Children of eight and over who are meeting gears and solar power for the first time need a solar-powered robot kit that they can build, run and pull apart without help. A consumer toy brand will sell it and have it made under contract, 200,000 a year. This build is a small two-wheeled figure with a head and two arms to pose. It drives straight ahead on a table or smooth floor, in sun from its own panel and indoors from a cell. It needs no steering and stays dry. The child should see part of the drive turning while the body stays closed.

Pieces must fit the brand's building range, whose sockets are 4.4 mm, round or across the flats of a hexagon. The brand's colours are orange, grey and a see-through teal.

The panel must never charge the cell, and a reversed cell must do nothing. The cell may come out only with a tool, and no loose fixing may get lost.

The maker is a toy moulder with hand assembly. Nothing is soldered on its line, and its moulds take at most four side slides.

| Target | Limit |
|---|---|
| Width over everything | 105 mm |
| Height, any pose | 190 mm |
| Mass with cell | 220 g |
| Cell | one AAA (IEC R03), 1.5 V |
| Speed, cell or full sun | 0.08 to 0.2 m/s |
| Slope, any pose | climbs and stays upright at 5° |
| Finger on an arm's tip | 10 N down |
| Hand on the head | 30 N down |
| Wheels held, motor on | 0.12 N m, no damage |
| Head tilt, stays as set | 40° each way |
| Arm swing, stays as set | 15° down, 30° up |
| Force to plug or unplug a piece | 40 N |
| Safety | EN 71-1, IEC 62115 |

**Design reasoning**

**What the wheels must do**

I plan on 192 g, the sum of my estimates for head (58 g), torso (83 g), wheels (44 g) and arms (7 g), which is 1.88 N. A 5° slope takes 0.16 N and rolling, at 3%, 0.06 N. On a 90 mm wheel that is 0.22 × 45 = 9.9 mN m.

The motor is a flat 1.5 V type, 24.4 mm across and 12.3 mm long, giving 0.17 mN m at 3,500 rpm. Through 155.6:1 at an efficiency of 0.65 the axle gets 0.17 × 155.6 × 0.65 = 17 mN m. It turns at 22.5 rpm, which is 0.106 m/s. The panel's 2 V raises that by about a third, to 0.14 m/s. The motor draws 25 mA idle and 350 mA stalled, so at its rated torque it takes about 71 mA. The panel gives 100 mA.

**Choosing the layout**

| Question | Chosen | Also weighed | Why it loses |
|---|---|---|---|
| Motors | one, driving both wheels | one per wheel | back to back they need 2 × (12.3 + 8) = 40.6 mm; the torso has 31.6 mm inside. The gain is steering, which nobody asked for |
| Reduction | four spur stages | worm | at an efficiency of 0.3 it gives 7.9 mN m, under the 9.9 needed |
| Third support | roller on a tail | roller in front | even upright, the head's centre of gravity lies about 16 mm behind the axle, so the weight is at the back |
| Last shaft | separate, geared to the axle outside the torso | last gear on the axle | all gears would be hidden |
| Two supplies | switch: sun, off, cell | diodes | a silicon diode takes about 0.6 of the cell's 1.5 V |

The robot leans back 7.5° onto a 13 mm roller, 57 mm behind the axle.

**A torso that is the gearbox**

Two halves, 34 mm wide together, carry the shafts directly. A separate gearbox would add two walls and widen the body. Across the torso come the motor, a 1.2 mm plate, three compound gears stepped by 2.5 mm, and the output gear beside the left wall.

The stages are 8:32, 10:32 and 10:32 in module 0.5, then 10:38 in module 0.6. With the wheels held at 0.12 N m, the last mesh carries 0.12 / 0.0114 = 10.5 N. Over teeth 4 mm wide, with a form factor of 0.35, that is 10.5 / (4 × 0.6 × 0.35) = 12.5 MPa.

The output shaft drives the axle through 18-tooth gears on both sides of the torso, visible through clear guards and the open wheels. Three teeth fall to each flat of the 3 mm hexagon bars, so both sides mesh in every seat.

A hand on the head puts (30 + 1.88) / 2 = 15.9 N on each wheel, 26.4 mm outside the middle of its bearing. The bar sees 420 N mm over a section modulus of 2.8 mm³, or about 150 MPa. A hand to one side brings up to 291 MPa. Mild steel yields at 235, so the bars are drawn C45, which yields above 500.

**Joints for small hands**

The building sockets are 4.4 mm, round or across the flats, as the range asks. Many plug-in pegs are 0.1 mm under their sockets and grip by small ribs that measure 0.08 mm over. Others are split and grip by springy legs. Either way, ordinary moulding scatter doesn't decide the fit.

- **Neck:** two 4.6 mm pins sit 0.08 mm tight in hexagonal holes. I expect about 0.3 N m of friction. The 58 g head, even 40 mm off the pivot, needs 0.023 N m.
- **Shoulders:** a split peg gives friction, and a key in a fan-shaped recess stops the arm 20° down and 35° up. A 10 N finger at 43 mm makes 0.43 N m, so the arm slips to its stop and the key must take the load. It reaches 5.4 mm from the pivot, so it sees at least 430 / 5.4 = 80 N; the stress at its root is still to be worked out.
- **Elbow:** the same finger puts 10 × 30.6 = 306 N mm on a 4.3 mm hexagonal peg, or 32 MPa. ABS yields near 40, so the joint needs testing.
- **Wheels:** each ring is four lapped arcs on a four-spoke hub, so the wheel is something to build too.

**Sun, cell and leads**

The head holds the 60 × 43 mm panel, the cell and a small switch board. The switch connects one supply or none, so the panel can't reach the cell. The cell's plus contact lies 0.45 mm behind a 4.2 mm gap that only the cell's pip enters; a reversed cell stays open-circuit. The lid has two hooks and a captive M2 screw.

Panel, contacts and motor arrive with leads on, and the board arrives soldered. All plugs are keyed. Two leads loop from the head to the torso through a slit grommet, with slack for the tilt. A resettable 0.5 A fuse between switch and motor is to guard against shorts there; it isn't in the model yet, only its place on the board is set.

**Materials and how they are made**

At 200,000 a year nearly everything is moulded, with walls near 1.2 mm and about 1° of draft. The ABS is orange or grey and the PC clear teal, the brand's colours.

| Pieces | Material | Process and what it asks |
|---|---|---|
| Torso halves, neck link, head, arms, bumper, tail, cross pins, wheel arcs, lid | ABS | injection moulding; two slides for each torso half and the tail fork, three for the head tub |
| Chest, back cover, gear guards, hubs, hub discs | PC, clear teal | injection moulding; straight pull |
| Pinion, output and drive gears, motor plate, connector pins | acetal | injection moulding; gates clear of teeth and bearings |
| Compound gears, third gear, wheel couplers | PA6 | injection moulding; nylon runs against acetal at most meshes |
| Two hexagon shafts | C45 steel, unleaded | sawn from drawn bar, chamfered, nickel plated |
| Grommet | TPE | injection moulding |
| Switch board | FR4 | etched and drilled |
| Stickers | PET | die cut |

Motor, panel, contacts, switch, connectors, gear pins, screws and nut are bought.

**Who assembles what**

The maker presses the gear pins into the left half, adds shafts and gears, greases them, then fits the motor on its plate, the leads, the grommet and the neck link. Three screws close the torso, and the right-hand outer gears are pressed on. Two more screws on each side hold the guard over the outer gears. The head's nut, contacts, board and panel drop in from above before its frame is pressed on. Each hub is pressed onto its disc. Covers, arms, tail, head and wheels plug on from outside and come off again. Only the battery lid needs a tool in use.

**Check against the brief**

| Target | Verdict |
|---|---|
| Width | met: 94.8 mm over the wheels' pegs |
| Height | met: 149 mm with the head level, 168 mm with it fully down |
| Mass | met as estimated: 192 g |
| Cell | met: 11 mm bay for a 10.5 mm cell |
| Speed | met by calculation: 0.106 and 0.14 m/s |
| Slope | torque for climbing met, 17 against 9.9 mN m; grip not shown: the hard ABS treads need a friction of at least 0.22 / 1.88 = 0.12, and more since the roller carries part of the weight. That part must be worked out with the head back, and softer treads fitted if the wheels slip; tipping to be tested, estimated at 11° with the head level but 6° with it fully down |
| Finger on arm | to be tested: 32 MPa at the elbow with the robot held, and the shoulder's key not yet worked out; standing free, it tips forward first |
| Hand on head | axle met by calculation, the rest to be tested: pressed midway between the wheels, the axle sees about 150 MPa; pressed to one side, one wheel takes more, up to (30 + 0.9) × 26.4 / 2.8 = 291 MPa. Mild steel would yield; the drawn C45 bar yields above 500 MPa but costs more. The nylon couplers that pass the load to it are to be tested. Pressed at the front or back the head turns to a stop, and with the head down the robot may tip |
| Wheels held | teeth met, with 12.5 MPa in the last mesh; motor heating to be tested, since 0.35 A doesn't trip the fuse |
| Head tilt | range met: 54.8° back, 48.6° forward; hold to be tested |
| Arm swing | range met relative to the torso: 20° down, 35° up (12.5° below true level, as the robot leans back). If the buyer means 15° from true level, it's a miss and the recess must allow 22.5° down; that answer isn't in yet; hold to be tested |
| Plug force | to be tested: pegs should take 20 to 35 N. On a plain nylon hexagon a damp wheel would take about 60 N, so the coupler's is 0.1 mm slimmer than its socket and grips by three ribs 0.06 mm over. Dry nylon is about 1.25 times as stiff as ABS, which gives 20 to 35 × 0.06 / 0.08 × 1.25 = 19 to 33 N. Damp, it grows by 0.06 mm but is about half as stiff as ABS, which gives 20 to 35 × 0.12 / 0.08 × 0.5 = 15 to 26 N. Its hold is to be tested damp and dry. The hub's eight pegs, pushed in at once, would take 160 N at 20 N each, so the maker presses each hub onto its disc, to stay; whether it stays when a child pulls the wheel off is to be tested. A wheel arc with sockets goes onto two pegs and a spoke's post at once; at 20 N each that would be 60 N, over the limit, so these fits must be eased unless a closer sum clears them |
| Safety | to be tested, including fingers at the outer gears. Open, these could nip a finger, most easily with a wheel off, so a clear guard screwed to the torso covers each pair. Its face lies 27 mm from the robot's middle, and the wheel's spokes begin at 37.6 mm. Only the wheel's sleeve passes through it, and with the wheel off no gap reaches 3 mm |

The first two points stay open; the third I accept:

- There is no slip clutch. A child who forces a wheel with 10 N at its rim puts 47 MPa in the last mesh, below acetal's 65 but near the limit of damp nylon. Damp gears must be tested at this load; if teeth give way, the last mesh must be wider or the drive needs a clutch.
- On the smallest permitted bar a coupler holds about 44 N, so a wheel that takes up to 33 N leaves only 11 N to spare. Should a coupler slide all the same, the gear guard stops it after 0.5 mm. The 44 N is an estimate; if a trial on damp and dry couplers shows less, their ribs must grip harder.
- The efficiency depends on grease. Dry, at 0.5, the axle gets 13 mN m.

The model that follows can't be released until the open points above are settled and the tests named there are passed.

design.py (build123d, millimetres) builds the pieces and their assembly, and ends with product, the parts list, where each made piece names the folder of its shop programs. Its other words: bodies: what moves as one, the first standing still; joins: how the copies of a body hold; joints: a tree, each at 0 in the pose drawn; holds_by: the pair that keeps a setting, or hand, or load; flexible: thin and springy; stops: copies that meet at the end of a range; couples: gears, screws, belts and cables; rolls: how it runs on the floor; cables: drawn only; order: each copy with the way it comes from, and how far; show: about six seconds of the product at work; along: threaded on before the wire is fixed; yearly: how many are made in a year; spec: the ratings, loads, sizes and flows of such a product; turn: leaves its place by turning; drives: what moves each axis. Part 1 of 3:

FILE: design.py
"""Solar robot kit, two-wheel build: a panel head on a gearbox torso between two ring wheels."""
import functools
import math

from build123d import *


# ---- The kit's building system
WALL, THIN_WALL = 1.2, 1.0  # outside; ribs, spigots and the battery bay
DRAFT = 1.0
CORE_DRAFT = 0.6  # posts, ribs and bores
SHUT_OFF = 3  # the lean of a window's edges, along which the mould's halves shut on each other
BLEND, ROOT_BLEND = 0.6, 0.3  # inside corners between walls, and at the roots of ribs and bosses
LEAD_IN = 0.3
GATE_ROOM = 0.6  # left beside a hidden gate for its vestige
CRUSH = 0.08  # a peg's three ribs, or its split legs, are this much larger than its socket: they take 20 to 35 N by hand, and give way to the mouldings' scatter
CRUSH_RIB = (0.2, 1.8, 0.8)  # crest wide and long, and the ramp before it
GRIP = 0.02  # of plain pegs that are shut in, or several to a piece
FLAT_GRIP, LAP_GRIP, BAR_PLAY = 0.04, 0.06, 0.04  # in the flats of a hexagon, and of pegs that are hollow, split or lie in a slot; round the steel bars, between ribs
LAND, PEG_LAND, TIP_DRAFT = 2.9, 1.8, 1.5  # sockets and pegs are straight so far and drafted beyond, so that a peg grips only at its root
PIP, PIP_WIDE, PIP_RAMP, PIP_END, PIP_BEHIND = 0.15, 2.0, 30, 1.0, 0.45  # on the legs of a split peg, in its mould's parting; they click behind a wall
SOCKET = 4.4  # round, or across the flats of a hexagon
SOCKET_DEPTH = 4.5
SOCKET_BOSS = 7.0
DOWEL, DOWEL_LENGTH, DOWEL_POST = 2.4, 3.5, 4.4  # small pegs that locate the torso halves, and hold the motor plate and the head frame
PILOT, PILOT_DEPTH, SCREW_CLEAR, SCREW_BOSS, SCREW_WELL = 1.7, 6.5, 2.4, 5.0, 4.6  # for tapping screws 2.2
SLIP = 0.1  # play of a pin that only locates, and of a peg between its ribs
PEG, SPLIT_PEG = SOCKET - SLIP, SOCKET + CRUSH
SEAM = (0.4, 0.2)  # a fine line: wide and deep
FILM = 0.2

# ---- Torso: origin on the axle, x to the robot's left, y to the rear, z up; places are (y, z)
CASE_HALF = 17
FRONT_Y = -13
TOP_FRONT, TOP_REAR, BACK_KNEE = (FRONT_Y, 54.5), (25, 52.2), (43, 9.5)
FRONT_KNEE, FRONT_FOOT = (FRONT_Y, 9), (-8.5, -11)
CASE_UNDER = [(13, -15.5, 6), (33.5, -15.5, 3), (43, -4, 3)]
HEX_SOCKETS = [(-1, 39.8), (0.5, 30.4), (2, 21), (-9.4, 49.4), (10.4, 44.4), (16, 48.4)]
TWIN_SOCKETS, CORNER_SOCKET = [(19.2, 22.2), (26.7, 24)], (36.4, 14)
CASE_SOCKET_DEPTH = 3.6
CASE_DOWELS, CASE_SCREWS = [(32.2, 28.5), (3, -10.8)], [(-9.2, 24), (22.5, 48.5), (39.2, 2.5)]
LUG_AT, LUG_R, LUG_IN, LUG_OUT, LUG_ROOT = (-17.7, 10.8), 4.6, 3.7, 6.7, (7.8, 17)
NECK_AT, FORK_HALF, FORK_LONG, FORK_TOP, FORK_FLOOR, FORK_GAP, FORK_BLEND = (7.3, 64.7), 5.8, 10.6, 4.6, 58, 3.2, 1.0
NECK_PIN, FORK_RIB_Z = 4.6, 46  # the pins are tight in the fork's hexagons; two ribs carry the fork
COVER_PIN_X, CHEST_PIN_Z, BUMPER_PIN_Z, BACK_PIN_Z = 9.8, 38.4, -2, 36
PIN_IN_CASE, PIN_LENGTH, PIN_SLOT = 4.0, 8.0, (1.8, 5.8)  # connector pins: about 9 N each to click in or out
LEAD, LEAD_Z, LEAD_SLOT, LEAD_SLOT_Z = 1.0, 43, (3.7, 2.4), 45  # the leads; their slot runs from this x out through the back cover's right rim
GROMMET, GROMMET_SQUEEZE, GROMMET_FLANGE, GROMMET_SLIT, LEAD_PITCH = (6.4, 2.8), 0.5, 1.0, 0.6, 2.6
CHEST_FLANKS = [(21.8, 48), (22.2, 41.5), (21.7, 32), (20.3, 23), (17.4, 13), (9.8, 13), (7.6, 17.8)]
CHEST_SHIELD = [(6.6, 50.4), (12.5, 55.6), (21.5, 55.6), (23.4, 52), (23.8, 43.8), (16.8, 42.2), (12.9, 39.2), (11.7, 27.8), (9.6, 20.6)]  # the part that stands proud
CHEST_CURVE = [(-15.4, 11), (-19.4, 20.5), (-21.4, 33), (-21.8, 44), (-20, 53)]
CHEST_BROW, CHEST_STEP, CHEST_TAPER, CHEST_EDGE = (-15.6, 56.4), 1.0, 4, 0.9
COVER_TUBE = 7.6
BACK_HALF, BACK_FOOT, BACK_TOP = 16.6, 12, 55
BACK_CURVE = [(44.4, 10), (39.2, 32), (31.2, 57)]
BUMPER_HALF, BUMPER_TOP, BUMPER_FOOT = 16.5, 7.2, -15
BUMPER_FACE = [(-12.4, 8.6), (-16.2, 2.2, 5), (-17.4, -5, 3), (-13.6, -13.4, 2), (-10.5, -16)]
BUMPER_PAD, BUMPER_PAD_Z, BUMPER_PROUD, BUMPER_CREASE = (27, 14), 2.6, 0.8, (-17.3, 0)
LABEL, LABEL_R = (31, 6.4), 0.5

# ---- Gearing: 8:32, 10:32, 10:32 in module 0.5 and 10:38 in module 0.6 = 155.6 to 1
MODULE, OUTPUT_MODULE, SHIFT, BACKLASH, PRESSURE = 0.5, 0.6, 0.35, 0.1, 20
PINION_Z, WHEEL_Z, SMALL_Z, OUTPUT_Z, ADDENDUM = 8, 32, 10, 38, 0.9
GEAR_FACE, GEAR_LONG, GEAR_STEP, GEAR_FIRST_X, END_FLOAT = 2, (6.1, 6.1, 6.9), 2.5, 2, 0.2
GEAR_PIN, GEAR_PIN_LENGTH, GEAR_PIN_X, GEAR_PLAY = 2, 14, (0.6, 2, 2), 0.1  # ISO 2338 2 x 14
GEAR_DISH = (1.9, 6)  # radii of a dish in the compound gears' flat face, in which their gate lies
PINION_LONG, PINION_CAP, OUTPUT_FACE, OUTPUT_HUB, OUTPUT_RIM_R = 7.6, 0.9, 4, 6, 9
TRAIN_ANGLES = (6, 145, 145, 50, 57)  # from the axle to each next shaft
TEAL_MODULE, TEAL_Z, TEAL_FACE, TEAL_WEB, TEAL_RIM_R, TEAL_X, TEAL_BEVEL = 1.125, 18, 7.8, 1.5, 7.5, 17.5, 0.8  # three teeth to a flat of the bar: both sides mesh in every seat
JOURNAL, JOURNAL_LONG, JOURNAL_PLAY = 6, 3.2, 0.2
HEX_BAR, SHAFT_LONG, SHAFT_TIP = 3, 47.4, 2.4
STUB, STUB_LONG, STUB_CRUSH = 10.6, 13, 0.06  # the wheel's seat; its ribs are lower than other pegs', since damp nylon grows by as much again
GUARD_PLAY, GUARD_SCREW = (0.7, 0.5), (14.7, 46.5)  # round the outer gears and before their faces; its screws' distance from the axle, and their angle to each side of the output shaft
AXLE_RIB = (5.5, 0.1)  # the couplers' ribs, long and tight: they keep the wheels on a drawn bar (h11) when the nylon is damp
PLATE_X, PLATE_POST, PLATE_DOWELS = 0.4, 3.8, [(-6, 6), (27, 15.5), (19.5, 39)]
PLATE_SLOT = 0.4  # the plate's dowels lie in slots that point at the middle gear pin and are this much longer than wide
MOTOR_D, MOTOR_BODY, MOTOR_CAP, MOTOR_TABS, MOTOR_TAB_R = 24.4, 12.3, 2.5, 2.5, 8  # flat-can motor, size 300
MOTOR_SHAFT, MOTOR_SHAFT_LONG, MOTOR_BOSS, MOTOR_BOSS_HIGH = 2, 8, 6, 1.2
MOTOR_SCREW, MOTOR_SCREW_R, MOTOR_THREAD = 1.6, 8, 2.4  # two tapped holes M1.6 in its face
MOTOR_RPM, MOTOR_TORQUE, MOTOR_STALL, EFFICIENCY = 3500, 0.00017, 0.0012, 0.65  # with silicone grease on all teeth, pins and journals; dry it is 0.5

# ---- Wheels: z along the axle, 0 in the middle of the ring
WHEEL_R, RING_IN, RING_HALF, WHEEL_X, WHEEL_TURN = 45, 36.5, 4.2, 41.8, 55
RIM, RING_FLOOR, RING_WEB = 1.0, -2.0, 1.0
TREAD, TREAD_PITCH, TREAD_BAR, TREAD_MARGIN = 0.4, 9, 4.4, 0.8
LAP, LAP_PEG_AT, LAP_PEG, LAP_PEG_LONG, LAP_BORE = 10, 4.3, 5, 5.6, 2.3
RIB, RIB_PITCH, RIB_BASE, RIB_TOP, RIB_HIGH, RIB_SUNK = 1.15, 13.5, 7.2, 3.9, 4.6, 0.2
SEAT_R, SEAT_WIDE, BEAD_R, BEAD, SPOKE, SPOKE_OUT = 29.8, 6.8, 34.4, 3.2, 2.2, 2.8
HUB_R, HUB_Z, HUB_RIM, CAP_R, CAP_TOP = 19.2, -1.3, 1.0, 12.3, SPOKE_OUT
NOTCH, NOTCH_R = 2.2, 16
HUB_PEG_R, HUB_PEG_SPREAD, HUB_PEG_LONG, SLEEVE = 13.4, 16, 4.5, 14.6
HUB_PEG_SPLIT = 1.2  # plain split pegs, without a bead that the mould would tear
HUB_SLOT = 0.4  # the disc's holes are this much longer along the radius, and grip only the pegs' legs

# ---- Tail: the robot stands on its wheels and the roller, leaning back
LEAN = 7.5  # at rest, with the roller on the floor
# It tips forward on a slope of 11 degrees with the head level, and of 6 with the head fully down; sideways and backward it takes more than 15
ROLLER_R, ROLLER_Y, ROLLER_PLAY = 6.5, 61.5, 0.3
TAIL_ROOT, TAIL_ROOT_HALF, TAIL_FLARE = (33.4, -6.6), 4, ((5.9, 5), 14)  # its shoulder on the torso, and where it is widest
TAIL_LEGS, TAIL_CATCH, TAIL_BARB = (-5.6, 4.4), -3.2, 0.7  # two legs click into a socket of the torso
TAIL_R = 4.2

# ---- Arms: z forward
SHOULDER_AT, ARM_X, ARM_RANGE = (-3, 49), 29.7, (-20, 35)
SHOULDER_BLOCK, SHOULDER_LONG, STAND_OFF = (-6.4, 6.9, 5.8), 8.4, 8
KEY, KEY_REACH, KEY_DEEP = 3, 5.4, 2.6  # the shoulder's stop
SHOULDER_BORE, SHOULDER_SLOT = 8.2, (1.4, 5)  # a split peg in a building socket
ELBOW, ELBOW_END = 8.6, 12.8
WRIST_TONGUE = (4.4, 5.6, 5.2)
CONE = [(3.2, 5.2), (3.8, 6), (3.9, 7.2), (4.7, 8.4), (4.9, 10.2), (5.4, 10.6), (6.4, 13.6), (6.3, 14.4), (4.1, 22.4), (3.4, 23)]
CLAW_R, CLAW_BACK, CLAW_THICK, CLAW_PIN, PRONG, PRONG_R = 6, 1.4, 3.2, (3, 4.4), (1.8, 2.8), 3.8
BULB, BULB_RIB, BULB_RIB_WIDE = [(4.3, 0), (6.9, 7.5), (7.9, 20)], [(6.2, 8), (8.4, 10.5), (9.6, 20)], 2.4
NOZZLE_CONE, NOZZLE_R, NOZZLE_LONG, NOZZLE_MOUTH, SPIGOT = 6, 4.2, 9.5, (6.2, 3.6, 2), 2.9

# ---- Head: origin above the axle, level with the pods
HEAD_Z, HEAD_RANGE = 88.5, (-54.8, 48.6)
TONGUE_HALF, TONGUE_R, NECK_PIN_END, NECK_POCKET = 3, 4.8, 7.4, (1.4, 0.8)  # the pocket's flanges and depth
TENON, TENON_SLOT = (8.4, 10), (3.6, 2.5)  # wide and deep in the head; its split, wide and from the shoulder
TUB_HALF, TUB_RIM, TUB_REAR, FACE_Y, FACE_RAKE = 26.8, 9, 45.3, -24.3, 11.5
CHIN, CHIN_HALF, CHIN_KNEE, CHIN_RISE = (-20.2, -11.1), 21.8, 5.7, 3.6
REAR_FLOOR = -9.5
BELLY, BELLY_Y, BELLY_Z, NECK_COLLAR = (38.6, 33.6), 6.2, -13, (9.4, 13, 1.2)
RECESS, RECESS_Y, EYE_WALL = [(23.5, 7.2), (24.9, 6.1), (24.9, -4.5), (20.7, -8.8)], -18.4, 2.0
EYE_X, EYE_Z, EYE_D, EYE_LONG, EYE_DISH = 13.1, -0.9, 14.8, 6.4, (11.2, 1.4)
POD_Y, BARREL_R, POD_X = 22.2, 11.3, 31.3
COLLAR_R, COLLAR_LONG, EAR, EAR_LONG, EAR_CHAMFER = 12, 8.2, [(10.4, 4), (8.2, 13, 6), (4.4, 17.1, 2.5)], 6, 1.1
POD_CAP_R, POD_CAP_LONG, POD_DISH = 11.7, 6.8, (18.6, 1.0)
FRAME_SECTION = [(28.5, TUB_RIM), (27.9, 10.3), (26.8, 11), (24.1, 13.6)]
FRAME_REAR, FRAME_BROW = 46.6, 11.6
SKIRT = [(-23.4, TUB_RIM), (-21.6, 6.9), (-4.4, 6.9), (2, -0.8), (10.2, -0.8), (11, 0.1), (17, 0.1), (19, 4.2), (25.4, 4.2), (27.4, 0.1), (35, 0.1), (41, 6.9), (45, 6.9), (45.6, TUB_RIM)]
BEAD_GROOVES, SKIRT_BEVEL, BLOCK_SEAM = (-16.9, -9.6), 0.7, 28.3
BLOCK_X, BLOCK_Y, BLOCK_LEVELS = (5.6, 33), (46, 55.8), [(3.2, 0.9), (5.4, 0.2), (TUB_RIM, 0), (13.1, 0.2), (15.1, 2)]
PANEL, PANEL_Y, PANEL_Z, PANEL_LIP, PANEL_CELLS, PANEL_PADS = (43, 60, 2), 11, 8.7, 1.8, 4, (10, -18)
FRAME_DOWEL_X, FRAME_DOWEL_Y, FRAME_POST_CORE, PANEL_SEAT = 23.4, (-10, 42), 9, PANEL_Z - 0.1
FRAME_CORES, FRAME_CORE, BLOCK_WALL = [(-7, 15), (17, 39)], (23.8, 2, 2.3), 1.5  # grooves under the rim: from and to; middle, width and depth

CELL_D, CELL_LONG, CELL_AT = 10.3, 44.3, (29, -2.7)  # AAA, IEC R03
BAY, BAY_ROOF, BAY_MOUTH, BAY_RAMP_Z = (46.6, 11), 3, 24.8, -5.9  # at each end a ramp leads the cell in from the mouth
SCOOP_X, SCOOP_Y = (4.5, 17), 16  # room for a fingertip beside the cell's plus end
SIGN, SIGN_X = (4, 1, 0.3), 12  # plus and minus in the bay's roof
CONTACT, CONTACT_X, CONTACT_SLOT, CONTACT_TAG = (8.8, 8, 0.3), 24.3, (1.1, 9), (2.4, 4.2)  # slide-in AAA plates
CONTACT_Z, BUTTON, POLE_GAP = -6.2, (3.6, 1.8, 0.55), 4.2  # the plus button lies 0.5 behind a gap that only the cell's pip enters
CONTACT_STOP, CONTACT_LIFT = 2.8, 0.3  # a rib of the frame, this wide, ends so far above each plate's tag
SPRING_D, SPRING_WIRE, SPRING_COILS, SPRING_FREE = (6, 3), 0.4, 3.5, 7.5  # conical, staked to the minus plate
LID_SEAT, LID_TAB, LID_PLAY, LID_HOOK, LID_HOOK_X, HOOK_ROOM = 0.5, 4, 0.2, (6, 1.2), 14, 2.7
LID_SCREW_Y, LID_SCREW, LID_SCREW_NECK, LID_HOLE = 19.5, (2, 6), (1.5, 3.6), 1.7  # captive: only its neck is free in the lid's hole
NUT, NUT_BOSS, NUT_SUNK = (4, 1.6), 7, 1.6  # ISO 4032 M2
STAKE, STAKE_LIP = 5.4, 0.8  # the hot punch that closes the nut's pocket, and the lip that it leaves over the nut
BOARD, BOARD_R, BOARD_Y, PORT_Z, TAIL_OF_PIN = (40.6, 12.5, 1.2), 0.5, 38.8, -1, 1  # upright behind the bay, its parts to the rear
SWITCH, SWITCH_X, LEVER, SWITCH_STEP = (10.6, 4.4, 4.5), -11, (2, 1.5, 4), 2  # sun, off, cell
SWITCH_PINS, SWITCH_LEG = (-3, -1, 1, 3), 5.1
XH = {"socket": (7.4, 5.75, 7), "plug": (7.3, 5.7, 9.8), "pitch": 2.5, "row": 0.5}  # JST XH, upright: the motor's plug
PH = {"socket": (5.9, 4.8, 7.6), "plug": (5.8, 4.5, 9.6), "pitch": 2, "row": 1.35}  # JST PH, lying: the panel's and the cell's
SUPPLY_X, SUPPLY_Z, SUPPLY_LEAD, FUSE_AT = (8, 15.2), -5.5, 0.7, (4, -3.8)  # the pins of those two; the fuse's place on the board

BASE = (Align.CENTER, Align.CENTER, Align.MIN)
CUT, KEEP = Mode.SUBTRACT, Mode.INTERSECT


def tan(degrees):
    return math.tan(math.radians(degrees))


def polar(r, degrees, about=(0, 0)):
    return about[0] + r * math.cos(math.radians(degrees)), about[1] + r * math.sin(math.radians(degrees))


def heading(a, b):
    """The angle of the way from one place to another."""
    return math.degrees(math.atan2(b[1] - a[1], b[0] - a[0]))


def on_line(a, b, z):
    """The y at height z of the line through two (y, z) places."""
    return a[0] + (b[0] - a[0]) * (z - a[1]) / (b[1] - a[1])


# ---- Sizes that follow from those above
MESHES = [(TEAL_Z, TEAL_Z, TEAL_MODULE), (OUTPUT_Z, SMALL_Z, OUTPUT_MODULE), (WHEEL_Z, SMALL_Z, MODULE), (WHEEL_Z, SMALL_Z, MODULE), (WHEEL_Z, PINION_Z, MODULE)]
SHAFTS, PHASES = [(0, 0)], [WHEEL_TURN]  # axle, output shaft, third, second and first gear, motor
for (driven, driver, module), angle in zip(MESHES, TRAIN_ANGLES):
    SHAFTS.append(polar(module * (driven + driver) / 2, angle, SHAFTS[-1]))
    PHASES.append(angle + 180 + 180 / driver + (angle - PHASES[-1]) * driven / driver)
RATIO = math.prod(driven / driver for driven, driver, _ in MESHES)
MOTOR_AT = SHAFTS[5]
COMPOUNDS = [(GEAR_FIRST_X + k * GEAR_STEP, SHAFTS[4 - k], PHASES[4 - k]) for k in range(3)]
CASE_IN = CASE_HALF - WALL
JOURNAL_END = CASE_HALF - JOURNAL_LONG - END_FLOAT
OUTPUT_X = JOURNAL_END - OUTPUT_FACE
GUARD_SEAT = TEAL_X + TEAL_FACE + GUARD_PLAY[1]
MOTOR_TURN = TRAIN_ANGLES[-1]
BACK_RAKE = math.degrees(math.atan2(BACK_KNEE[0] - TOP_REAR[0], TOP_REAR[1] - BACK_KNEE[1]))
PIN_PAD = PIN_IN_CASE - PIP_END - PIP_BEHIND
ROLLER_AT = ROLLER_Y, (ROLLER_R - WHEEL_R) / math.cos(math.radians(LEAN)) + ROLLER_Y * tan(LEAN)
TAIL_LONG = math.dist(TAIL_ROOT, ROLLER_AT)
TAIL_CROTCH = TAIL_LONG - ROLLER_R - 0.8
TAIL_ANGLE = heading(TAIL_ROOT, ROLLER_AT)
COVER_PINS = [(FRONT_Y, CHEST_PIN_Z, -1), (on_line(FRONT_KNEE, FRONT_FOOT, BUMPER_PIN_Z), BUMPER_PIN_Z, -1), (on_line(TOP_REAR, BACK_KNEE, BACK_PIN_Z), BACK_PIN_Z, 1)]
RING_MID = (WHEEL_R - TREAD + RING_IN) / 2
POD_SEAT = COLLAR_R - WALL - 0.2
NECK_TOP = BELLY_Z - NECK_COLLAR[2]
BAY_FLOOR = REAR_FLOOR + WALL
BAY_TOP = BAY_ROOF + THIN_WALL
BAY_FRONT, BAY_REAR = CELL_AT[0] - BAY[1] / 2, CELL_AT[0] + BAY[1] / 2
CELL_X = CONTACT_X - BUTTON[2] - CELL_LONG  # of its minus end
LID_REAR = BAY_REAR + THIN_WALL + 0.3  # at the hooks
NUT_Z = REAR_FLOOR + LID_SCREW_NECK[1]
TAG_TOP = CONTACT_Z + CONTACT[1] + CONTACT_TAG[1]
BOARD_Z = BAY_FLOOR + BOARD[1] / 2
CELL_PITCH = (PANEL[0] - 3) / PANEL_CELLS


# ---- Planes, sketches and features
def level(z, x=0, y=0, way=1):
    """A plane across z that looks up or down."""
    return Plane((x, y, z), (1, 0, 0), (0, 0, way))


def side(x, y=0, z=0, way=1, turn=0):
    """A plane across x; looking to +x, its sketch is (y, z)."""
    return Plane((x, y, z), (0, *polar(1, turn)), (way, 0, 0))


def facing(y, x=0, z=0, way=-1):
    """A plane across y, whose sketch is (x, z) but for the sign of x."""
    return Plane((x, y, z), (-way, 0, 0), (0, way, 0))


def outline(corners, radius=0):
    """A polygon; a third number rounds that corner, radius the others."""
    with BuildSketch() as sketch:
        Polygon(*[c[:2] for c in corners], align=None)
        for c in corners:
            if r := c[2] if len(c) > 2 else radius:
                fillet(sketch.vertices().sort_by_distance((*c[:2], 0))[0], r)
    return sketch.sketch


def symmetric(half):
    return [*half, *[(-c[0], *c[1:]) for c in reversed(half)]]


def oblong(wide, high, radius=0, at=(0, 0)):
    return outline([(at[0] + i * wide / 2, at[1] + j * high / 2) for i, j in ((-1, -1), (1, -1), (1, 1), (-1, 1))], radius)


def hexagon(flats, turn=0):
    return outline([polar(flats / math.sqrt(3), turn + 60 * k) for k in range(6)])


def hull(circles):
    """The outline round circles (x, y, r), which are given anticlockwise."""
    with BuildSketch() as sketch:
        normals = [math.degrees(math.atan2(b[1] - a[1], b[0] - a[0]) - math.acos((a[2] - b[2]) / math.dist(a[:2], b[:2]))) for a, b in zip(circles, circles[1:] + circles[:1])]
        with BuildLine():
            for k, c in enumerate(circles):
                after, start, end = circles[(k + 1) % len(circles)], normals[k - 1], normals[k]
                ThreePointArc(polar(c[2], start, c), polar(c[2], start + (end - start) % 360 / 2, c), polar(c[2], end, c))
                Line(polar(c[2], end, c), polar(after[2], end, after))
        make_face()
    return sketch.sketch


def long_hole(wide, play):
    """A round hole, drawn out along x by the play."""
    return hull([(way * play / 2, 0, wide / 2) for way in (-1, 1)])


def sector(inner, outer, half):
    with BuildSketch() as sketch:
        with BuildLine():
            for r in (inner, outer):
                ThreePointArc(polar(r, -half), (r, 0), polar(r, half))
            for a in (-half, half):
                Line(polar(inner, a), polar(outer, a))
        make_face()
    return sketch.sketch


def gear_outline(module, teeth, shift=0.0, addendum=1.0):
    """Involute teeth, the first on +x; each flank is the arc through three points of its involute."""
    pitch = module * teeth / 2
    base, tip, root = pitch * math.cos(math.radians(PRESSURE)), pitch + module * (addendum + shift), pitch - module * (1.25 - shift)
    thick = module * (math.pi / 2 + 2 * shift * tan(PRESSURE)) - BACKLASH * module
    unrolled = lambda r: math.tan(math.acos(base / r)) - math.acos(base / r)
    half = lambda r: math.degrees(thick / 2 / pitch + unrolled(pitch) - unrolled(max(r, base)))
    start = base if base > root + 0.15 * module else root
    flank = [start, (start + tip) / 2, tip]
    with BuildSketch() as sketch:
        with BuildLine():
            for k in range(teeth):
                a = 360 * k / teeth
                for way in (-1, 1):
                    ThreePointArc(*[polar(r, a + way * half(r)) for r in flank])
                    if start > root:
                        Line(polar(root, a + way * half(root)), polar(start, a + way * half(start)))
                Line(polar(tip, a - half(tip)), polar(tip, a + half(tip)))
                Line(polar(root, a + half(root)), polar(root, a + 360 / teeth - half(root)))
        make_face()
    return sketch.sketch


def prism(sketch, plane, length, draft=0, mode=Mode.ADD, radius=0):
    """Extrudes a sketch from a plane, narrowing by the draft; a negative length goes behind the plane, and a radius rounds the far end."""
    solid = Solid.extrude(sketch.face(), (0, 0, length))
    if draft:
        walls = [f for f in solid.faces() if abs(f.normal_at().Z) < 0.5]
        solid = solid.draft(walls, level(0, way=math.copysign(1, length)), draft)
    if radius:
        solid = solid.fillet(radius, solid.faces().sort_by(Axis.Z, reverse=length < 0)[-1].edges())
    add(plane * solid, mode=mode)


def across(sketch, half, mode=Mode.ADD):
    """A (y, z) profile, extruded to both sides."""
    prism(sketch, side(-half), 2 * half, mode=mode)


def turned(profile, plane=Plane.XY, mode=Mode.ADD):
    """Revolves (r, z) corners about the plane's normal."""
    return revolve(plane.location * (Plane.XZ * outline(profile)), Axis(plane.origin, plane.z_dir), mode=mode)


def post(plane, tip, length, mode=Mode.ADD):
    """A drafted round post that stands on the plane; tip is its diameter at the free end."""
    return turned([(0, 0), (tip / 2 + length * tan(CORE_DRAFT), 0), (tip / 2, length), (0, length)], plane, mode)


def flank(d, length, land, draft=TIP_DRAFT):
    """The (r, z) corners along a peg or socket."""
    return [(d / 2, land), (d / 2 - (length - land) * tan(draft), length)] if length > land else [(d / 2, length)]


def peg(plane, d, length, land=PEG_LAND):
    """A round peg with a lead-in."""
    shank = flank(d, length - LEAD_IN, land)
    return turned([(0, 0), (d / 2, 0), *shank, (shank[-1][0] - LEAD_IN, length), (0, length)], plane)


def bore(plane, d, depth, lead=LEAD_IN, proud=0.0, land=LAND, mode=CUT):
    """A round socket behind the plane, with a lead-in; proud clears what stands before it."""
    mouth = [(0, proud), (d / 2 + lead, proud)] if proud else [(0, 0)]
    return turned([*mouth, (d / 2 + lead, 0), (d / 2, -lead), *[(r, -z) for r, z in flank(d, depth, land)], (0, -depth)], plane, mode)


def landed(sketch, plane, length, mode=Mode.ADD, land=LAND, draft=CORE_DRAFT):
    """Extrudes a peg or socket of any section."""
    land = math.copysign(land, length)
    prism(sketch, plane, land, mode=mode)
    prism(sketch, plane.offset(land), length - land, draft, mode)


def hex_bore(plane, flats, depth, turn=0):
    """A hexagonal socket behind the plane, with a lead-in."""
    landed(hexagon(flats, turn), plane, -depth, CUT)
    prism(hexagon(flats + 2 * LEAD_IN, turn), plane, -LEAD_IN, 45, CUT)


def slot_bore(plane, wide, play, depth, lead=LEAD_IN):
    """A socket behind the plane that grips a peg across the plane's x and leaves it play along it, with a lead-in."""
    if depth > LAND:
        landed(long_hole(wide, play), plane, -depth, CUT, draft=TIP_DRAFT)
    else:
        prism(long_hole(wide, play), plane, -depth, mode=CUT)
    prism(long_hole(wide + 2 * lead, play), plane, -lead, 45, CUT)


def hex_peg(plane, flats, length, turn=0):
    shank = length - LEAD_IN
    landed(hexagon(flats, turn), plane, shank, land=PEG_LAND, draft=DRAFT)
    prism(hexagon(2 * flank(flats, shank, PEG_LAND, DRAFT)[-1][0], turn), plane.offset(shank), LEAD_IN, 45)


def crush_ribs(plane, d, count=3, turn=0, long=CRUSH_RIB[1], way=1, crush=CRUSH):
    """Ribs that rise from the plane along a peg for a socket of size d; with way -1, along a hole for a bar of that size."""
    (crest, _, ramp), top = CRUSH_RIB, (d + way * crush) / 2
    section = lambda r: outline([(r, -crest / 2), (r, crest / 2), (r - way * 0.4, crest / 2 + 0.4), (r - way * 0.4, -crest / 2 - 0.4)])
    for k in range(count):
        foot = Plane(plane.location * Rot(0, 0, turn + 360 * k / count))
        loft([foot.offset(z) * section(r) for z, r in ((0, top), (long, top), (long + ramp, top - way * 0.2))], ruled=True)


def ribbed_peg(plane, d, length, count=3, long=CRUSH_RIB[1]):
    """A drafted round peg for a socket of diameter d."""
    root, tip = (d - SLIP) / 2, (d - SLIP) / 2 - length * tan(CORE_DRAFT)
    turned([(0, 0), (root, 0), (tip, length - LEAD_IN), (tip - LEAD_IN, length), (0, length)], plane)
    crush_ribs(plane, d, count, long=long)


def ribbed_hex_peg(plane, length):
    hex_peg(plane, PEG, length)
    crush_ribs(plane, SOCKET, turn=30, long=LAND - CRUSH_RIB[2])


def ridge(r, at, high=PIP, crest=0.2):
    """The section of a pip on radius r, with a ramp each way."""
    root = r - 0.2
    foot = crest / 2 + (r + high - root) / tan(PIP_RAMP)
    return [(root, at - foot), (r + high, at - crest / 2), (r + high, at + crest / 2), (root, at + foot)]


def split_end(plane, length, slot):
    """Splits a building peg that stands on the plane, and gives each leg a pip; the legs lie to +-x of the plane."""
    span = math.degrees(2 * PIP_WIDE / SOCKET)
    for angle in (0, 180):
        revolve(plane.location * Rot(0, 0, angle - span / 2) * (Plane.XZ * outline(ridge(SOCKET / 2, length - PIP_END))), Axis(plane.origin, plane.z_dir), span)
    prism(oblong(slot[0], SPLIT_PEG + 0.4), plane.offset(length), -slot[1], mode=CUT)


def bar_seat(flats, middle, below, above=None):
    """A hole for the hexagon bar, which is straight round z = middle and opens by its draft below and above."""
    bar = hexagon(flats)
    prism(bar, level(middle - LAND / 2), LAND, mode=CUT)
    prism(bar, level(middle - LAND / 2), below - middle + LAND / 2, -CORE_DRAFT, CUT)
    if above:
        prism(bar, level(middle + LAND / 2), above - middle - LAND / 2, -CORE_DRAFT, CUT)
    prism(hexagon(HEX_BAR + 2 * LEAD_IN), level(below), LEAD_IN + 0.1, 45, CUT)


def well(plane, floor, depth, mode=CUT):
    """A drafted pocket behind the plane; floor is its diameter at the bottom."""
    post(plane.reverse(), floor, depth, mode)


def end_edges(builder, axis, which=-1):
    return builder.faces().sort_by(axis)[which].outer_wire().edges()


def blend(room, mouth, radius=ROOT_BLEND, edges=None):
    """Rounds the corners among the edges, or those of the last feature, on a room that is open at the plane mouth: they are the moulding's inside corners."""
    sides = {edge: [] for edge in edges or room.edges(Select.LAST) if mouth.to_local_coords(edge @ 0.5).Z < -radius - 0.2}
    for face in room.faces():
        for edge in face.edges():
            if edge in sides:
                sides[edge].append((face.normal_at(edge @ 0.5), edge % 0.5))
    fillet([edge for edge, s in sides.items() if s[0][0].cross(s[-1][0]).dot(s[0][1]) > 0.3], radius)


# ---- Torso
def case_outline(inset=0.0):
    with BuildSketch() as sketch:
        add(outline([(*FRONT_FOOT, 3), *CASE_UNDER, (*BACK_KNEE, 4), (*TOP_REAR, 2), (*TOP_FRONT, 4), (*FRONT_KNEE, 6)]))
        if inset:
            offset(amount=-inset)
    return sketch.sketch


def neck_fork():
    """Half of the fork that carries the neck."""
    y, z = NECK_AT
    with BuildPart() as fork:
        ends = [y - FORK_LONG / 2, y + FORK_LONG / 2]
        prism(outline([(ends[0], TOP_REAR[1] - 3), (ends[1], TOP_REAR[1] - 3), (ends[1], z + FORK_TOP, 4.4), (ends[0], z + FORK_TOP, 4.4)]), side(0), FORK_HALF, DRAFT)
        fillet(end_edges(fork, Axis.X), 1.2)
        prism(oblong(2 * FORK_LONG, 20, at=(y, FORK_FLOOR + 10)), side(0), FORK_GAP, mode=CUT, radius=BLEND)
        prism(hexagon(NECK_PIN - CRUSH, 30), side(0, *NECK_AT), FORK_HALF, mode=CUT)
        prism(hexagon(NECK_PIN + 2 * LEAD_IN, 30), side(FORK_GAP, *NECK_AT), LEAD_IN + 0.1, 45, CUT)
    return fork.part


def front_lug():
    with BuildPart() as lug:
        prism(hull([(*LUG_AT, LUG_R), (FRONT_Y + 2, LUG_ROOT[0] + 1, 1), (FRONT_Y + 2, LUG_ROOT[1] - 1, 1)]), side(LUG_IN), LUG_OUT - LUG_IN)
        chamfer(end_edges(lug, Axis.X), 0.5)
        bore(side(LUG_OUT, *LUG_AT), SOCKET, LUG_OUT)
    return lug.part


def tail_gate():
    """The socket into which the tail plugs."""
    deep = TAIL_ROOT_HALF + SLIP
    with BuildPart() as gate:
        prism(oblong(14, 2 * TAIL_R + SLIP / 2, at=(TAIL_CATCH + 6, 0)), side(deep, *TAIL_ROOT, turn=TAIL_ANGLE), -deep, -SHUT_OFF)
    return gate.part


def grommet_seat():
    """On the torso's back, where the leads go in; z points outward."""
    return Plane((0, on_line(TOP_REAR, BACK_KNEE, LEAD_Z), LEAD_Z), (1, 0, 0), (0, *polar(1, BACK_RAKE)))


def lead_gate():
    """The notch in each half's rim that takes the grommet."""
    deep = GROMMET[0] / 2
    with BuildPart() as gate:
        prism(oblong(2 * WALL, GROMMET[1] + deep * tan(SHUT_OFF), at=(-WALL / 2, 0)), side(0, on_line(TOP_REAR, BACK_KNEE, LEAD_Z), LEAD_Z, turn=BACK_RAKE), deep, SHUT_OFF)
    return gate.part


def make_grommet():
    """The leads go in sideways through its slits. The torso halves squeeze it round them, and its flange takes a pull."""
    (wide, high), inside = [v + GROMMET_SQUEEZE for v in GROMMET], level(-WALL - 0.2)
    with BuildPart() as grommet:
        prism(oblong(wide, high, 0.4), inside, WALL + 1, DRAFT)
        prism(oblong(wide + 1.6, high + 1.6, 0.8), inside, -GROMMET_FLANGE, DRAFT)
        with Locations((-LEAD_PITCH / 2, 0, 1), (LEAD_PITCH / 2, 0, 1)):
            Hole(LEAD / 2)
            Box(GROMMET_SLIT, high, 10, align=(Align.CENTER, Align.MIN, Align.CENTER), mode=CUT)
    return grommet.part


def shoulder_stop():
    """The fan-shaped recess in which the upper arm's key swings."""
    low, high = ARM_RANGE
    half = [(0, KEY / 2), (KEY_REACH + 1, KEY / 2 - (KEY_REACH + 1) * tan(DRAFT))]
    with BuildSketch() as sketch:
        for k in range(4):
            Polygon(*[(x, -y) for x, y in half], *half[::-1], align=None, rotation=-low - k * (high - low) / 3)
        Circle(KEY_REACH + 0.45, mode=KEEP)
    return sketch.sketch


def case_room(dowel_post, screw_post, posts=()):
    """The inside of a torso half, round all that stands in it; each free post is its place, its diameter and the x of its end."""
    seam = side(0, way=-1)
    with BuildPart() as room:
        prism(case_outline(WALL), side(0), CASE_IN, DRAFT)
        for places, d in ((CASE_DOWELS, dowel_post), (CASE_SCREWS, screw_post)):
            for at in places:
                post(side(CASE_IN, *at, way=-1), d, CASE_IN, CUT)
        blend(room, seam, BLEND + 0.2, room.edges() - end_edges(room, Axis.X))
        fillet(end_edges(room, Axis.X), BLEND)
        prism(oblong(FORK_LONG - 2 * WALL, 10, BLEND + 0.2, (NECK_AT[0], FORK_FLOOR - WALL - 5)), side(0), FORK_HALF - WALL, DRAFT, radius=BLEND)
        # A housing round the tail, two ribs under the fork, pads behind the cover pins, and the bearings
        prism(oblong(12, 2 * (TAIL_R + WALL), at=(TAIL_CATCH + 6, 0)), side(0, *TAIL_ROOT, turn=TAIL_ANGLE), CASE_IN, -CORE_DRAFT, CUT)
        blend(room, seam)
        for way in (-1, 1):
            top = on_line(TOP_FRONT[::-1], TOP_REAR[::-1], y := NECK_AT[0] + way * (FORK_LONG - WALL) / 2)
            prism(oblong(WALL - 0.2, top - FORK_RIB_Z, at=(y, (top + FORK_RIB_Z) / 2)), side(0), CASE_IN, -CORE_DRAFT, CUT)
            blend(room, seam)
        for y, z, way in COVER_PINS:
            prism(oblong(2 * PIN_PAD + 0.1, SOCKET_BOSS, 0.6), side(CASE_IN, y, z), COVER_PIN_X - SOCKET_BOSS / 2 - CASE_IN, CORE_DRAFT, CUT, ROOT_BLEND)
            blend(room, seam)
        for at, d, end in [*[(at, JOURNAL + JOURNAL_PLAY + 2 * WALL, CASE_HALF - JOURNAL_LONG) for at in SHAFTS[:2]], *posts]:
            post(side(CASE_IN, *at, way=-1), d, CASE_IN - end, CUT)
            blend(room, seam)
        # Low bosses behind the sockets and the shoulder
        prism(hull([(*at, SOCKET_BOSS / 2) for at in TWIN_SOCKETS]), side(CASE_IN), 0.2 - CASE_SOCKET_DEPTH, CORE_DRAFT, CUT)
        blend(room, seam)
        for at in (*HEX_SOCKETS, CORNER_SOCKET):
            post(side(CASE_IN, *at, way=-1), SOCKET_BOSS, CASE_SOCKET_DEPTH - 0.2, CUT)
        post(side(CASE_IN, *SHOULDER_AT, way=-1), SOCKET_BOSS, SHOULDER_BORE - WALL, CUT)
        prism(oblong(KEY_REACH + 1.6, 12, 1, ((KEY_REACH + 1.6) / 2, 0.6)), side(CASE_IN, *SHOULDER_AT), -KEY_DEEP, CORE_DRAFT, CUT)
    return room.part


@functools.cache
def case_half():
    """What both torso halves share, drawn as the left one before it is hollowed."""
    tail = side(0, *TAIL_ROOT, turn=TAIL_ANGLE)
    with BuildPart() as case:
        prism(case_outline(), side(0), CASE_HALF, DRAFT)
        fillet(end_edges(case, Axis.X), 0.7)
        add(neck_fork())
        roof = case.faces().filter_by(GeomType.PLANE).sort_by_distance((CASE_HALF / 2, NECK_AT[0], TOP_FRONT[1]))[0]
        fillet([e for e in roof.edges() if 0.1 < e.center().X < FORK_HALF + 0.1 and abs(e.center().Y - NECK_AT[0]) < FORK_LONG], FORK_BLEND)
        add(front_lug())
        for at in HEX_SOCKETS:
            hex_bore(side(CASE_HALF, *at), SOCKET, CASE_SOCKET_DEPTH, 30)
        for at in (*TWIN_SOCKETS, CORNER_SOCKET):
            bore(side(CASE_HALF, *at), SOCKET, CASE_SOCKET_DEPTH)
        prism(shoulder_stop(), side(CASE_HALF, *SHOULDER_AT), -KEY_DEEP - END_FLOAT, mode=CUT)
        # The shoulder's socket is drafted between two lands: the outer bears the peg's root, and the inner grips its legs
        inner, outer = SOCKET / 2, SOCKET / 2 + (SHOULDER_BORE - 2 * LAND) * tan(CORE_DRAFT)
        turned([(0, 0), (outer + LEAD_IN, 0), (outer, -LEAD_IN), (outer, -LAND), (inner, LAND - SHOULDER_BORE), (inner, -SHOULDER_BORE), (0, -SHOULDER_BORE)], side(CASE_HALF, *SHOULDER_AT), CUT)
        for at in SHAFTS[:2]:
            bore(side(CASE_HALF, *at), JOURNAL + JOURNAL_PLAY, JOURNAL_LONG, land=JOURNAL_LONG)
        for at in guard_screws(TRAIN_ANGLES[0]):  # posts for the gear guard, between the outer gears
            post(side(CASE_HALF, *at), SCREW_BOSS, GUARD_SEAT - CASE_HALF)
            bore(side(GUARD_SEAT, *at), PILOT, PILOT_DEPTH)
            well(side(GUARD_SEAT - PILOT_DEPTH, *at), PILOT - 0.4, GUARD_SEAT - PILOT_DEPTH - CASE_HALF)
        add(tail_gate(), mode=CUT)
        prism(oblong(TAIL_LEGS[1] - TAIL_CATCH - WALL, 2 * TAIL_R, BLEND + 0.3, ((TAIL_LEGS[1] + TAIL_CATCH + WALL) / 2, 0)), tail, CASE_IN, CORE_DRAFT, CUT, BLEND)
        add(lead_gate(), mode=CUT)
        for y, z, way in COVER_PINS:
            bore(facing(y, COVER_PIN_X, z, way), SOCKET, PIN_PAD + 0.2, proud=1.5)
    return case.part


def dowel_seat(mouth, length, play=0.0):
    """Cores a post behind the plane, with a seat for a dowel in its free end: round, or a slot with play along the plane's x."""
    if play:
        slot_bore(mouth, DOWEL, play, DOWEL_LENGTH + 0.5)
    else:
        bore(mouth, DOWEL, DOWEL_LENGTH + 0.5)
    post(mouth.offset(-DOWEL_LENGTH).reverse(), DOWEL - 0.5, length - DOWEL_LENGTH, CUT)


def make_left_case():
    face = PLATE_X + WALL
    pin_seats = [(at, x + long + END_FLOAT, pin_x) for (x, at, _), pin_x, long in zip(COMPOUNDS, GEAR_PIN_X, GEAR_LONG)]
    with BuildPart() as case:
        add(case_half())
        for at in CASE_DOWELS:
            dowel_seat(side(0, *at, way=-1), CASE_IN)
        for at in CASE_SCREWS:
            bore(side(0, *at, way=-1), PILOT, PILOT_DEPTH)
            well(side(PILOT_DEPTH, *at, way=-1), PILOT - 0.4, CASE_IN - PILOT_DEPTH)
        for at in PLATE_DOWELS:
            dowel_seat(side(face, *at, way=-1, turn=heading(COMPOUNDS[1][1], at)), CASE_IN - face, PLATE_SLOT)
        for at, end, pin_x in pin_seats:
            bore(side(end, *at, way=-1), GEAR_PIN - GRIP, pin_x + GEAR_PIN_LENGTH - end, land=GEAR_PIN_LENGTH)
        posts = [(at, DOWEL_POST + PLATE_SLOT, face) for at in PLATE_DOWELS] + [(at, GEAR_PIN + 2 * WALL, end) for at, end, _ in pin_seats]
        add(case_room(DOWEL_POST, SCREW_BOSS + WALL, posts), mode=CUT)
    return case.part


def make_right_case():
    with BuildPart() as case:
        add(case_half())
        for at in CASE_DOWELS:
            peg(side(0, *at, way=-1), DOWEL - SLIP, DOWEL_LENGTH)  # these only locate the halves
        for at in CASE_SCREWS:
            well(side(CASE_HALF, *at), SCREW_WELL, CASE_HALF - WALL)
            bore(side(WALL, *at), SCREW_CLEAR, WALL, 0.1)
        add(case_room(DOWEL_POST - 0.7, SCREW_WELL + 2), mode=CUT)
        high = CASE_IN + PLATE_X - MOTOR_BODY - 0.3  # a ring behind the motor keeps its plate on the dowels
        turned([(3.7, 0), (5.1, 0), (5, high), (3.8, high)], side(CASE_IN, *MOTOR_AT, way=-1))
        mirror(about=Plane.YZ, mode=Mode.REPLACE)
    return case.part


def cover_tubes(y, z, way, reach):
    """The two tubes by which a cover sits on its connector pins."""
    for x in (-COVER_PIN_X, COVER_PIN_X):
        post(facing(y + way * reach, x, z, -way), COVER_TUBE, reach + 2, CUT)


def cover_bores(y, z, way):
    for x in (-COVER_PIN_X, COVER_PIN_X):
        hex_bore(mouth := facing(y, x, z, -way), SOCKET, PIN_LENGTH - PIN_IN_CASE)
        well(mouth.offset(PIN_IN_CASE - PIN_LENGTH), SOCKET - 2 * LEAD_IN - 1, GATE_ROOM)  # for the pin's gate
        prism(hexagon(SOCKET + 2 * LEAD_IN), mouth, 3, -CORE_DRAFT, CUT)


def inset_by(sketch, amount):
    with BuildSketch() as smaller:
        add(sketch)
        if amount:
            offset(amount=-amount, kind=Kind.INTERSECTION)
    return smaller.sketch


def chest_slab(corners, step, inset):
    """Part of the chest with its curved front, set back by a step and shrunk by an inset."""
    back, drop = step + inset, inset / 2
    curve, brow = [(y + back, z - drop * (z > CHEST_PIN_Z)) for y, z in CHEST_CURVE], CHEST_BROW[1] - drop
    with BuildPart() as slab:
        with BuildSketch(mode=Mode.PRIVATE) as profile:
            with BuildLine():
                Spline(*curve)
                Polyline(curve[-1], (CHEST_BROW[0] + back, brow), (0, brow), (0, curve[0][1]), curve[0])
            make_face()
            fillet(profile.vertices().sort_by_distance((*curve[-1], 0))[0], 3 - inset)
        across(profile.sketch, 32)
        prism(inset_by(outline(symmetric(corners), 2.5), inset), facing(FRONT_Y), 10, CHEST_TAPER, KEEP)
        rim = end_edges(slab, Axis.Y)
        walls = [f for f in slab.faces().sort_by(Axis.Y)[:-1] if any(e in rim for e in f.edges())]
        fillet([e for f in walls for e in f.edges() if e not in rim and sum(e in g.edges() for g in walls) == 1], BLEND if inset else CHEST_EDGE)
    return slab.part


def chest_body(inset):
    with BuildPart() as body:
        add(chest_slab(CHEST_SHIELD, 0, inset))
        add(chest_slab(CHEST_FLANKS, CHEST_STEP, inset))
    return body.part


def make_chest():
    with BuildPart() as chest:
        add(chest_body(0))
        with BuildPart(mode=CUT):
            add(chest_body(WALL))
            cover_tubes(*COVER_PINS[0], 10)
        cover_bores(*COVER_PINS[0])
    return chest.part


def behind_back():
    """All that lies behind the torso's sloping back."""
    return outline([(on_line(TOP_REAR, BACK_KNEE, z), z) for z in (70, 0)] + [(70, 0), (70, 70)])


def back_body(inset):
    with BuildPart() as body:
        with BuildSketch() as profile:
            with BuildLine():
                curve = [(y - inset, z) for y, z in BACK_CURVE]
                ThreePointArc(*curve)
                Polyline(curve[-1], (20, curve[-1][1]), (20, curve[0][1]), curve[0])
            make_face()
        top = BACK_TOP - 2.4 * inset
        prism(oblong(2 * (BACK_HALF - inset), top - BACK_FOOT - inset, 1.5, (0, (top + BACK_FOOT + inset) / 2)), facing(22, way=1), 25, DRAFT)
        across(profile.sketch, 20, KEEP)
    return body.part


def lead_slot():
    """The leads are laid into it sideways."""
    with BuildPart() as slot:
        prism(oblong(2 * BACK_HALF, LEAD_SLOT[1], 0.8, (BACK_HALF - LEAD_SLOT[0], LEAD_SLOT_Z)), facing(TOP_REAR[0], way=1), 15, -SHUT_OFF)
    return slot.part


def make_back_cover():
    with BuildPart() as cover:
        add(back_body(0))
        fillet(cover.faces().filter_by(GeomType.CYLINDER).sort_by(SortBy.AREA)[-1].edges(), 1.2)
        with BuildPart(mode=CUT) as room:
            add(back_body(WALL))
            cover_tubes(*COVER_PINS[2], 10)
            blend(room, facing(TOP_REAR[0]), BLEND, room.edges())
        across(behind_back(), 20, KEEP)
        cover_bores(*COVER_PINS[2])
        add(lead_slot(), mode=CUT)
    return cover.part


def before_front():
    """All that lies before the torso's raked lower front."""
    return outline([(on_line(FRONT_KNEE, FRONT_FOOT, z), z) for z in (-30, 20)] + [(-40, 20), (-40, -30)])


def bumper_profile(back):
    face = [(c[0] + back, *c[1:]) for c in BUMPER_FACE]
    return outline([*face, (0, face[-1][1]), (0, face[0][1])])


def bumper_body(inset):
    with BuildPart() as body:
        across(bumper_profile(inset - BUMPER_PROUD), 20)
        prism(oblong(BUMPER_PAD[0] + 2 - inset, BUMPER_PAD[1] + 2 - inset, 4, (0, BUMPER_PAD_Z)), facing(-11), 9, 10, KEEP)
        across(bumper_profile(inset), 20)
        top, foot = BUMPER_TOP - 2.2 * inset, BUMPER_FOOT + inset
        prism(oblong(2 * (BUMPER_HALF - inset), top - foot, 1.2, (0, (top + foot) / 2)), facing(-6), 14, DRAFT, KEEP)
    return body.part


def make_bumper():
    with BuildPart() as bumper:
        add(bumper_body(0))
        with BuildPart(mode=CUT):
            add(bumper_body(WALL))
            cover_tubes(*COVER_PINS[1], 9)
        across(before_front(), 20, KEEP)
        cover_bores(*COVER_PINS[1])
        (y, z), (wide, deep) = BUMPER_CREASE, SEAM
        across(outline([(y + deep, z), (y - deep, z + wide), (y - deep, z - wide)]), BUMPER_PAD[0] / 2 - 1, CUT)
        prism(oblong(2 * LUG_OUT + 0.6, 4, at=(0, LUG_AT[1] - LUG_R + 1.85)), facing(-10), 10, mode=CUT)  # passes under the lugs
    return bumper.part


def make_cross_pin():
    """Its tapered ends lie in the lugs, and ribs grip in the left one."""
    r, end = PEG / 2, LUG_OUT + LEAD_IN
    tip = r - (LUG_OUT - LUG_IN) * tan(CORE_DRAFT)
    half = [(r, LUG_IN), (tip, LUG_OUT), (tip - LEAD_IN, end), (0, end)]
    with BuildPart() as pin:
        turned(half + [(v, -x) for v, x in reversed(half)], side(0))
        crush_ribs(side(LUG_OUT, way=-1), SOCKET)
    return pin.part

def make_connector_pin():
    """Its plain end stays in a cover's hexagon, and its split end, toward +x, clicks into the torso."""
    r, legs, end = (SOCKET + FLAT_GRIP) / 2, SPLIT_PEG / 2, PIN_IN_CASE - PIN_LENGTH
    with BuildPart() as pin:
        turned([(0, end), (r - LEAD_IN, end), (r, end + LEAD_IN), (r, 0), (legs, 3 * LEAD_IN), (legs, PIN_IN_CASE - LEAD_IN), (legs - LEAD_IN, PIN_IN_CASE), (0, PIN_IN_CASE)], side(0))
        split_end(side(0), PIN_IN_CASE, PIN_SLOT)
    return pin.part


# ---- Drive
def make_motor():
    with BuildPart() as motor:
        r, can = MOTOR_D / 2, MOTOR_CAP - MOTOR_BODY
        turned([(0, 0), (r, 0, 0.9), (r, can), (r - 0.5, can), (r - 0.5, -MOTOR_BODY), (0, -MOTOR_BODY)])
        Cylinder(MOTOR_BOSS / 2, MOTOR_BOSS_HIGH, align=BASE)
        Cylinder(MOTOR_SHAFT / 2 + 0.02, 2 * MOTOR_BOSS_HIGH + 2, mode=CUT)
        with Locations((0, -MOTOR_SCREW_R), (0, MOTOR_SCREW_R)):
            Hole(MOTOR_SCREW / 2, MOTOR_THREAD)
        with Locations(level(-MOTOR_BODY, way=-1)):
            Cylinder(MOTOR_BOSS / 2, MOTOR_TABS / 2, align=BASE)  # rear bearing
            with Locations((-MOTOR_TAB_R, 0), (MOTOR_TAB_R, 0)):
                Box(0.4, 2.4, MOTOR_TABS, align=BASE)  # terminals
    return motor.part


def make_motor_shaft():
    with BuildPart() as shaft:
        with Locations((0, 0, -2.1)):
            Cylinder(MOTOR_SHAFT / 2, MOTOR_SHAFT_LONG + 2.1, align=BASE)
        chamfer(end_edges(shaft, Axis.Z), LEAD_IN)
    return shaft.part


def motor_screws():
    return [polar(MOTOR_SCREW_R, MOTOR_TURN + way * 90, MOTOR_AT) for way in (-1, 1)]


def make_motor_plate():
    """Carries the motor and the inner ends of the gear pins, and stands before the output gear's hub."""
    face = PLATE_X + WALL
    with BuildPart() as plate:
        ears = [(*at, DOWEL_POST / 2 + 0.3) for at in PLATE_DOWELS[:2]]
        prism(hull([ears[0], (*SHAFTS[1], OUTPUT_HUB / 2 + 1), ears[1], (*MOTOR_AT, MOTOR_SCREW_R + 3)]), side(PLATE_X), WALL)
        bore(side(PLATE_X, *MOTOR_AT, way=-1), MOTOR_BOSS + 0.1, WALL)
        with Locations(*[side(face, *at) for at in motor_screws()]):
            Hole(MOTOR_SCREW / 2 + 0.15)
        with Locations(side(face, *SHAFTS[1])):
            Hole(HEX_BAR / 2 + 0.7)
        for at in PLATE_DOWELS:
            peg(side(face, *at), DOWEL + LAP_GRIP, DOWEL_LENGTH)
        for (x, at, _), pin_x in zip(COMPOUNDS, GEAR_PIN_X):  # the motor's face stops the first pin, a blind hole the others
            post(side(face, *at), PLATE_POST, x - END_FLOAT - face)
            bore(side(x - END_FLOAT, *at), GEAR_PIN + SLIP, x - pin_x + 0.1, 0.15, land=GEAR_PIN_LENGTH)
    return plate.part


def make_motor_screw():
    with BuildPart() as screw:
        turned([(0, -3), (0.6, -3), (0.8, -2.8), (0.8, 0), (1.6, 0), (1.6, 0.58), (1, 1.3), (0, 1.3)])
        cross_recess(1.3, 1.5)
    return screw.part


def make_gear_pin():
    with BuildPart() as pin:
        Cylinder(GEAR_PIN / 2, GEAR_PIN_LENGTH, align=BASE)
        chamfer(pin.edges().filter_by(GeomType.CIRCLE), 0.2)
    return pin.part


def make_pinion():
    """Closed at its end, where it is fed, so that no knit line crosses its thin wall."""
    with BuildPart() as pinion:
        prism(gear_outline(MODULE, PINION_Z, SHIFT, ADDENDUM), Plane.XY, PINION_LONG)
        bore(level(0, way=-1), MOTOR_SHAFT - GRIP, PINION_LONG - PINION_CAP, 0.15, land=PINION_LONG)
    return pinion.part


def compound(small_module, long):
    with BuildPart() as gear:
        prism(gear_outline(MODULE, WHEEL_Z, -SHIFT), Plane.XY, GEAR_FACE)
        prism(gear_outline(small_module, SMALL_Z, SHIFT, ADDENDUM), level(GEAR_FACE), long - GEAR_FACE)
        bore(level(long), GEAR_PIN + GEAR_PLAY, long, 0.2, land=long)
        inner, outer = GEAR_DISH
        turned([(inner, 0), (outer, 0), (outer - GATE_ROOM, GATE_ROOM), (inner + LEAD_IN, GATE_ROOM)], mode=CUT)
    return gear.part


def make_compound_gear():
    return compound(MODULE, GEAR_LONG[0])


def make_third_gear():
    return compound(OUTPUT_MODULE, GEAR_LONG[2])


def make_output_gear():
    """It abuts the left drive gear, so that the two straddle the torso's wall and locate the shaft."""
    hub, deep = OUTPUT_X - PLATE_X - WALL - 0.5, OUTPUT_FACE - 1.6
    with BuildPart() as gear:
        prism(gear_outline(OUTPUT_MODULE, OUTPUT_Z, -SHIFT), Plane.XY, OUTPUT_FACE)
        post(level(0, way=-1), OUTPUT_HUB, hub)
        turned([(OUTPUT_HUB / 2 + 0.3, 0), (OUTPUT_RIM_R, 0), (OUTPUT_RIM_R - 0.1, deep), (OUTPUT_HUB / 2 + 0.4, deep)], mode=CUT)
        bar_seat(HEX_BAR - GRIP, 0, -hub, OUTPUT_FACE)
    return gear.part


def make_hex_shaft():
    end = SHAFT_LONG / 2
    with BuildPart() as shaft:
        prism(hexagon(HEX_BAR), level(-end), SHAFT_LONG)
        for way in (-1, 1):
            turned([(SHAFT_TIP / 2, end), (HEX_BAR, end - HEX_BAR + SHAFT_TIP / 2), (HEX_BAR, end)], level(0, way=way), CUT)
    return shaft.part


def teal_gear(stub):
    """A gear outside the torso, pressed on at the factory. Its sleeve is the journal of its shaft, which bottoms in it and so sets the end float."""
    collar, floor, tip = TEAL_X - CASE_HALF - 1.5 * END_FLOAT, SHAFT_LONG / 2 - TEAL_X, TEAL_MODULE * (TEAL_Z / 2 + 1)
    with BuildPart() as gear:
        prism(gear_outline(TEAL_MODULE, TEAL_Z), Plane.XY, TEAL_FACE)
        turned([(tip - 2 * TEAL_BEVEL, 0), (tip + 2 * TEAL_BEVEL, 0), (tip + 2 * TEAL_BEVEL, 2 * TEAL_BEVEL)], mode=CUT)  # the teeth slide into mesh at this end
        post(level(0, way=-1), JOURNAL + 2.6, collar)
        peg(level(-collar, way=-1), JOURNAL, TEAL_X - collar - JOURNAL_END, land=JOURNAL_LONG)
        if stub:
            hex_peg(level(TEAL_FACE), STUB - SLIP, stub)
            crush_ribs(level(TEAL_FACE), STUB, turn=30, long=LAND - CRUSH_RIB[2], crush=STUB_CRUSH)
            turned([(5.3, 0), (TEAL_RIM_R, 0), (TEAL_RIM_R - 0.1, TEAL_FACE - TEAL_WEB), (5.4, TEAL_FACE - TEAL_WEB)], mode=CUT)
        hub, room, top = OUTPUT_HUB / 2 - 0.2, STUB / 2 - WALL if stub else TEAL_RIM_R, TEAL_FACE + stub
        turned([(hub + 0.1, TEAL_WEB), (room - 0.02 * top, TEAL_WEB), (room, top), (0, top), (0, floor + 1), (hub, floor + 1)], mode=CUT)
        bar_seat(HEX_BAR + BAR_PLAY, floor - LAND / 2, JOURNAL_END - TEAL_X)
        long, crush = AXLE_RIB if stub else (LAND - CRUSH_RIB[2], CRUSH)
        crush_ribs(level(floor, way=-1), HEX_BAR, 6, 30, long, -1, crush)
    return gear.part


def make_drive_gear():
    return teal_gear(0)


def make_wheel_coupler():
    return teal_gear(STUB_LONG)


def guard_screws(turn=0):
    """Their places round the axle; turn is the angle to the output shaft."""
    return [polar(GUARD_SCREW[0], turn + way * GUARD_SCREW[1]) for way in (-1, 1)]
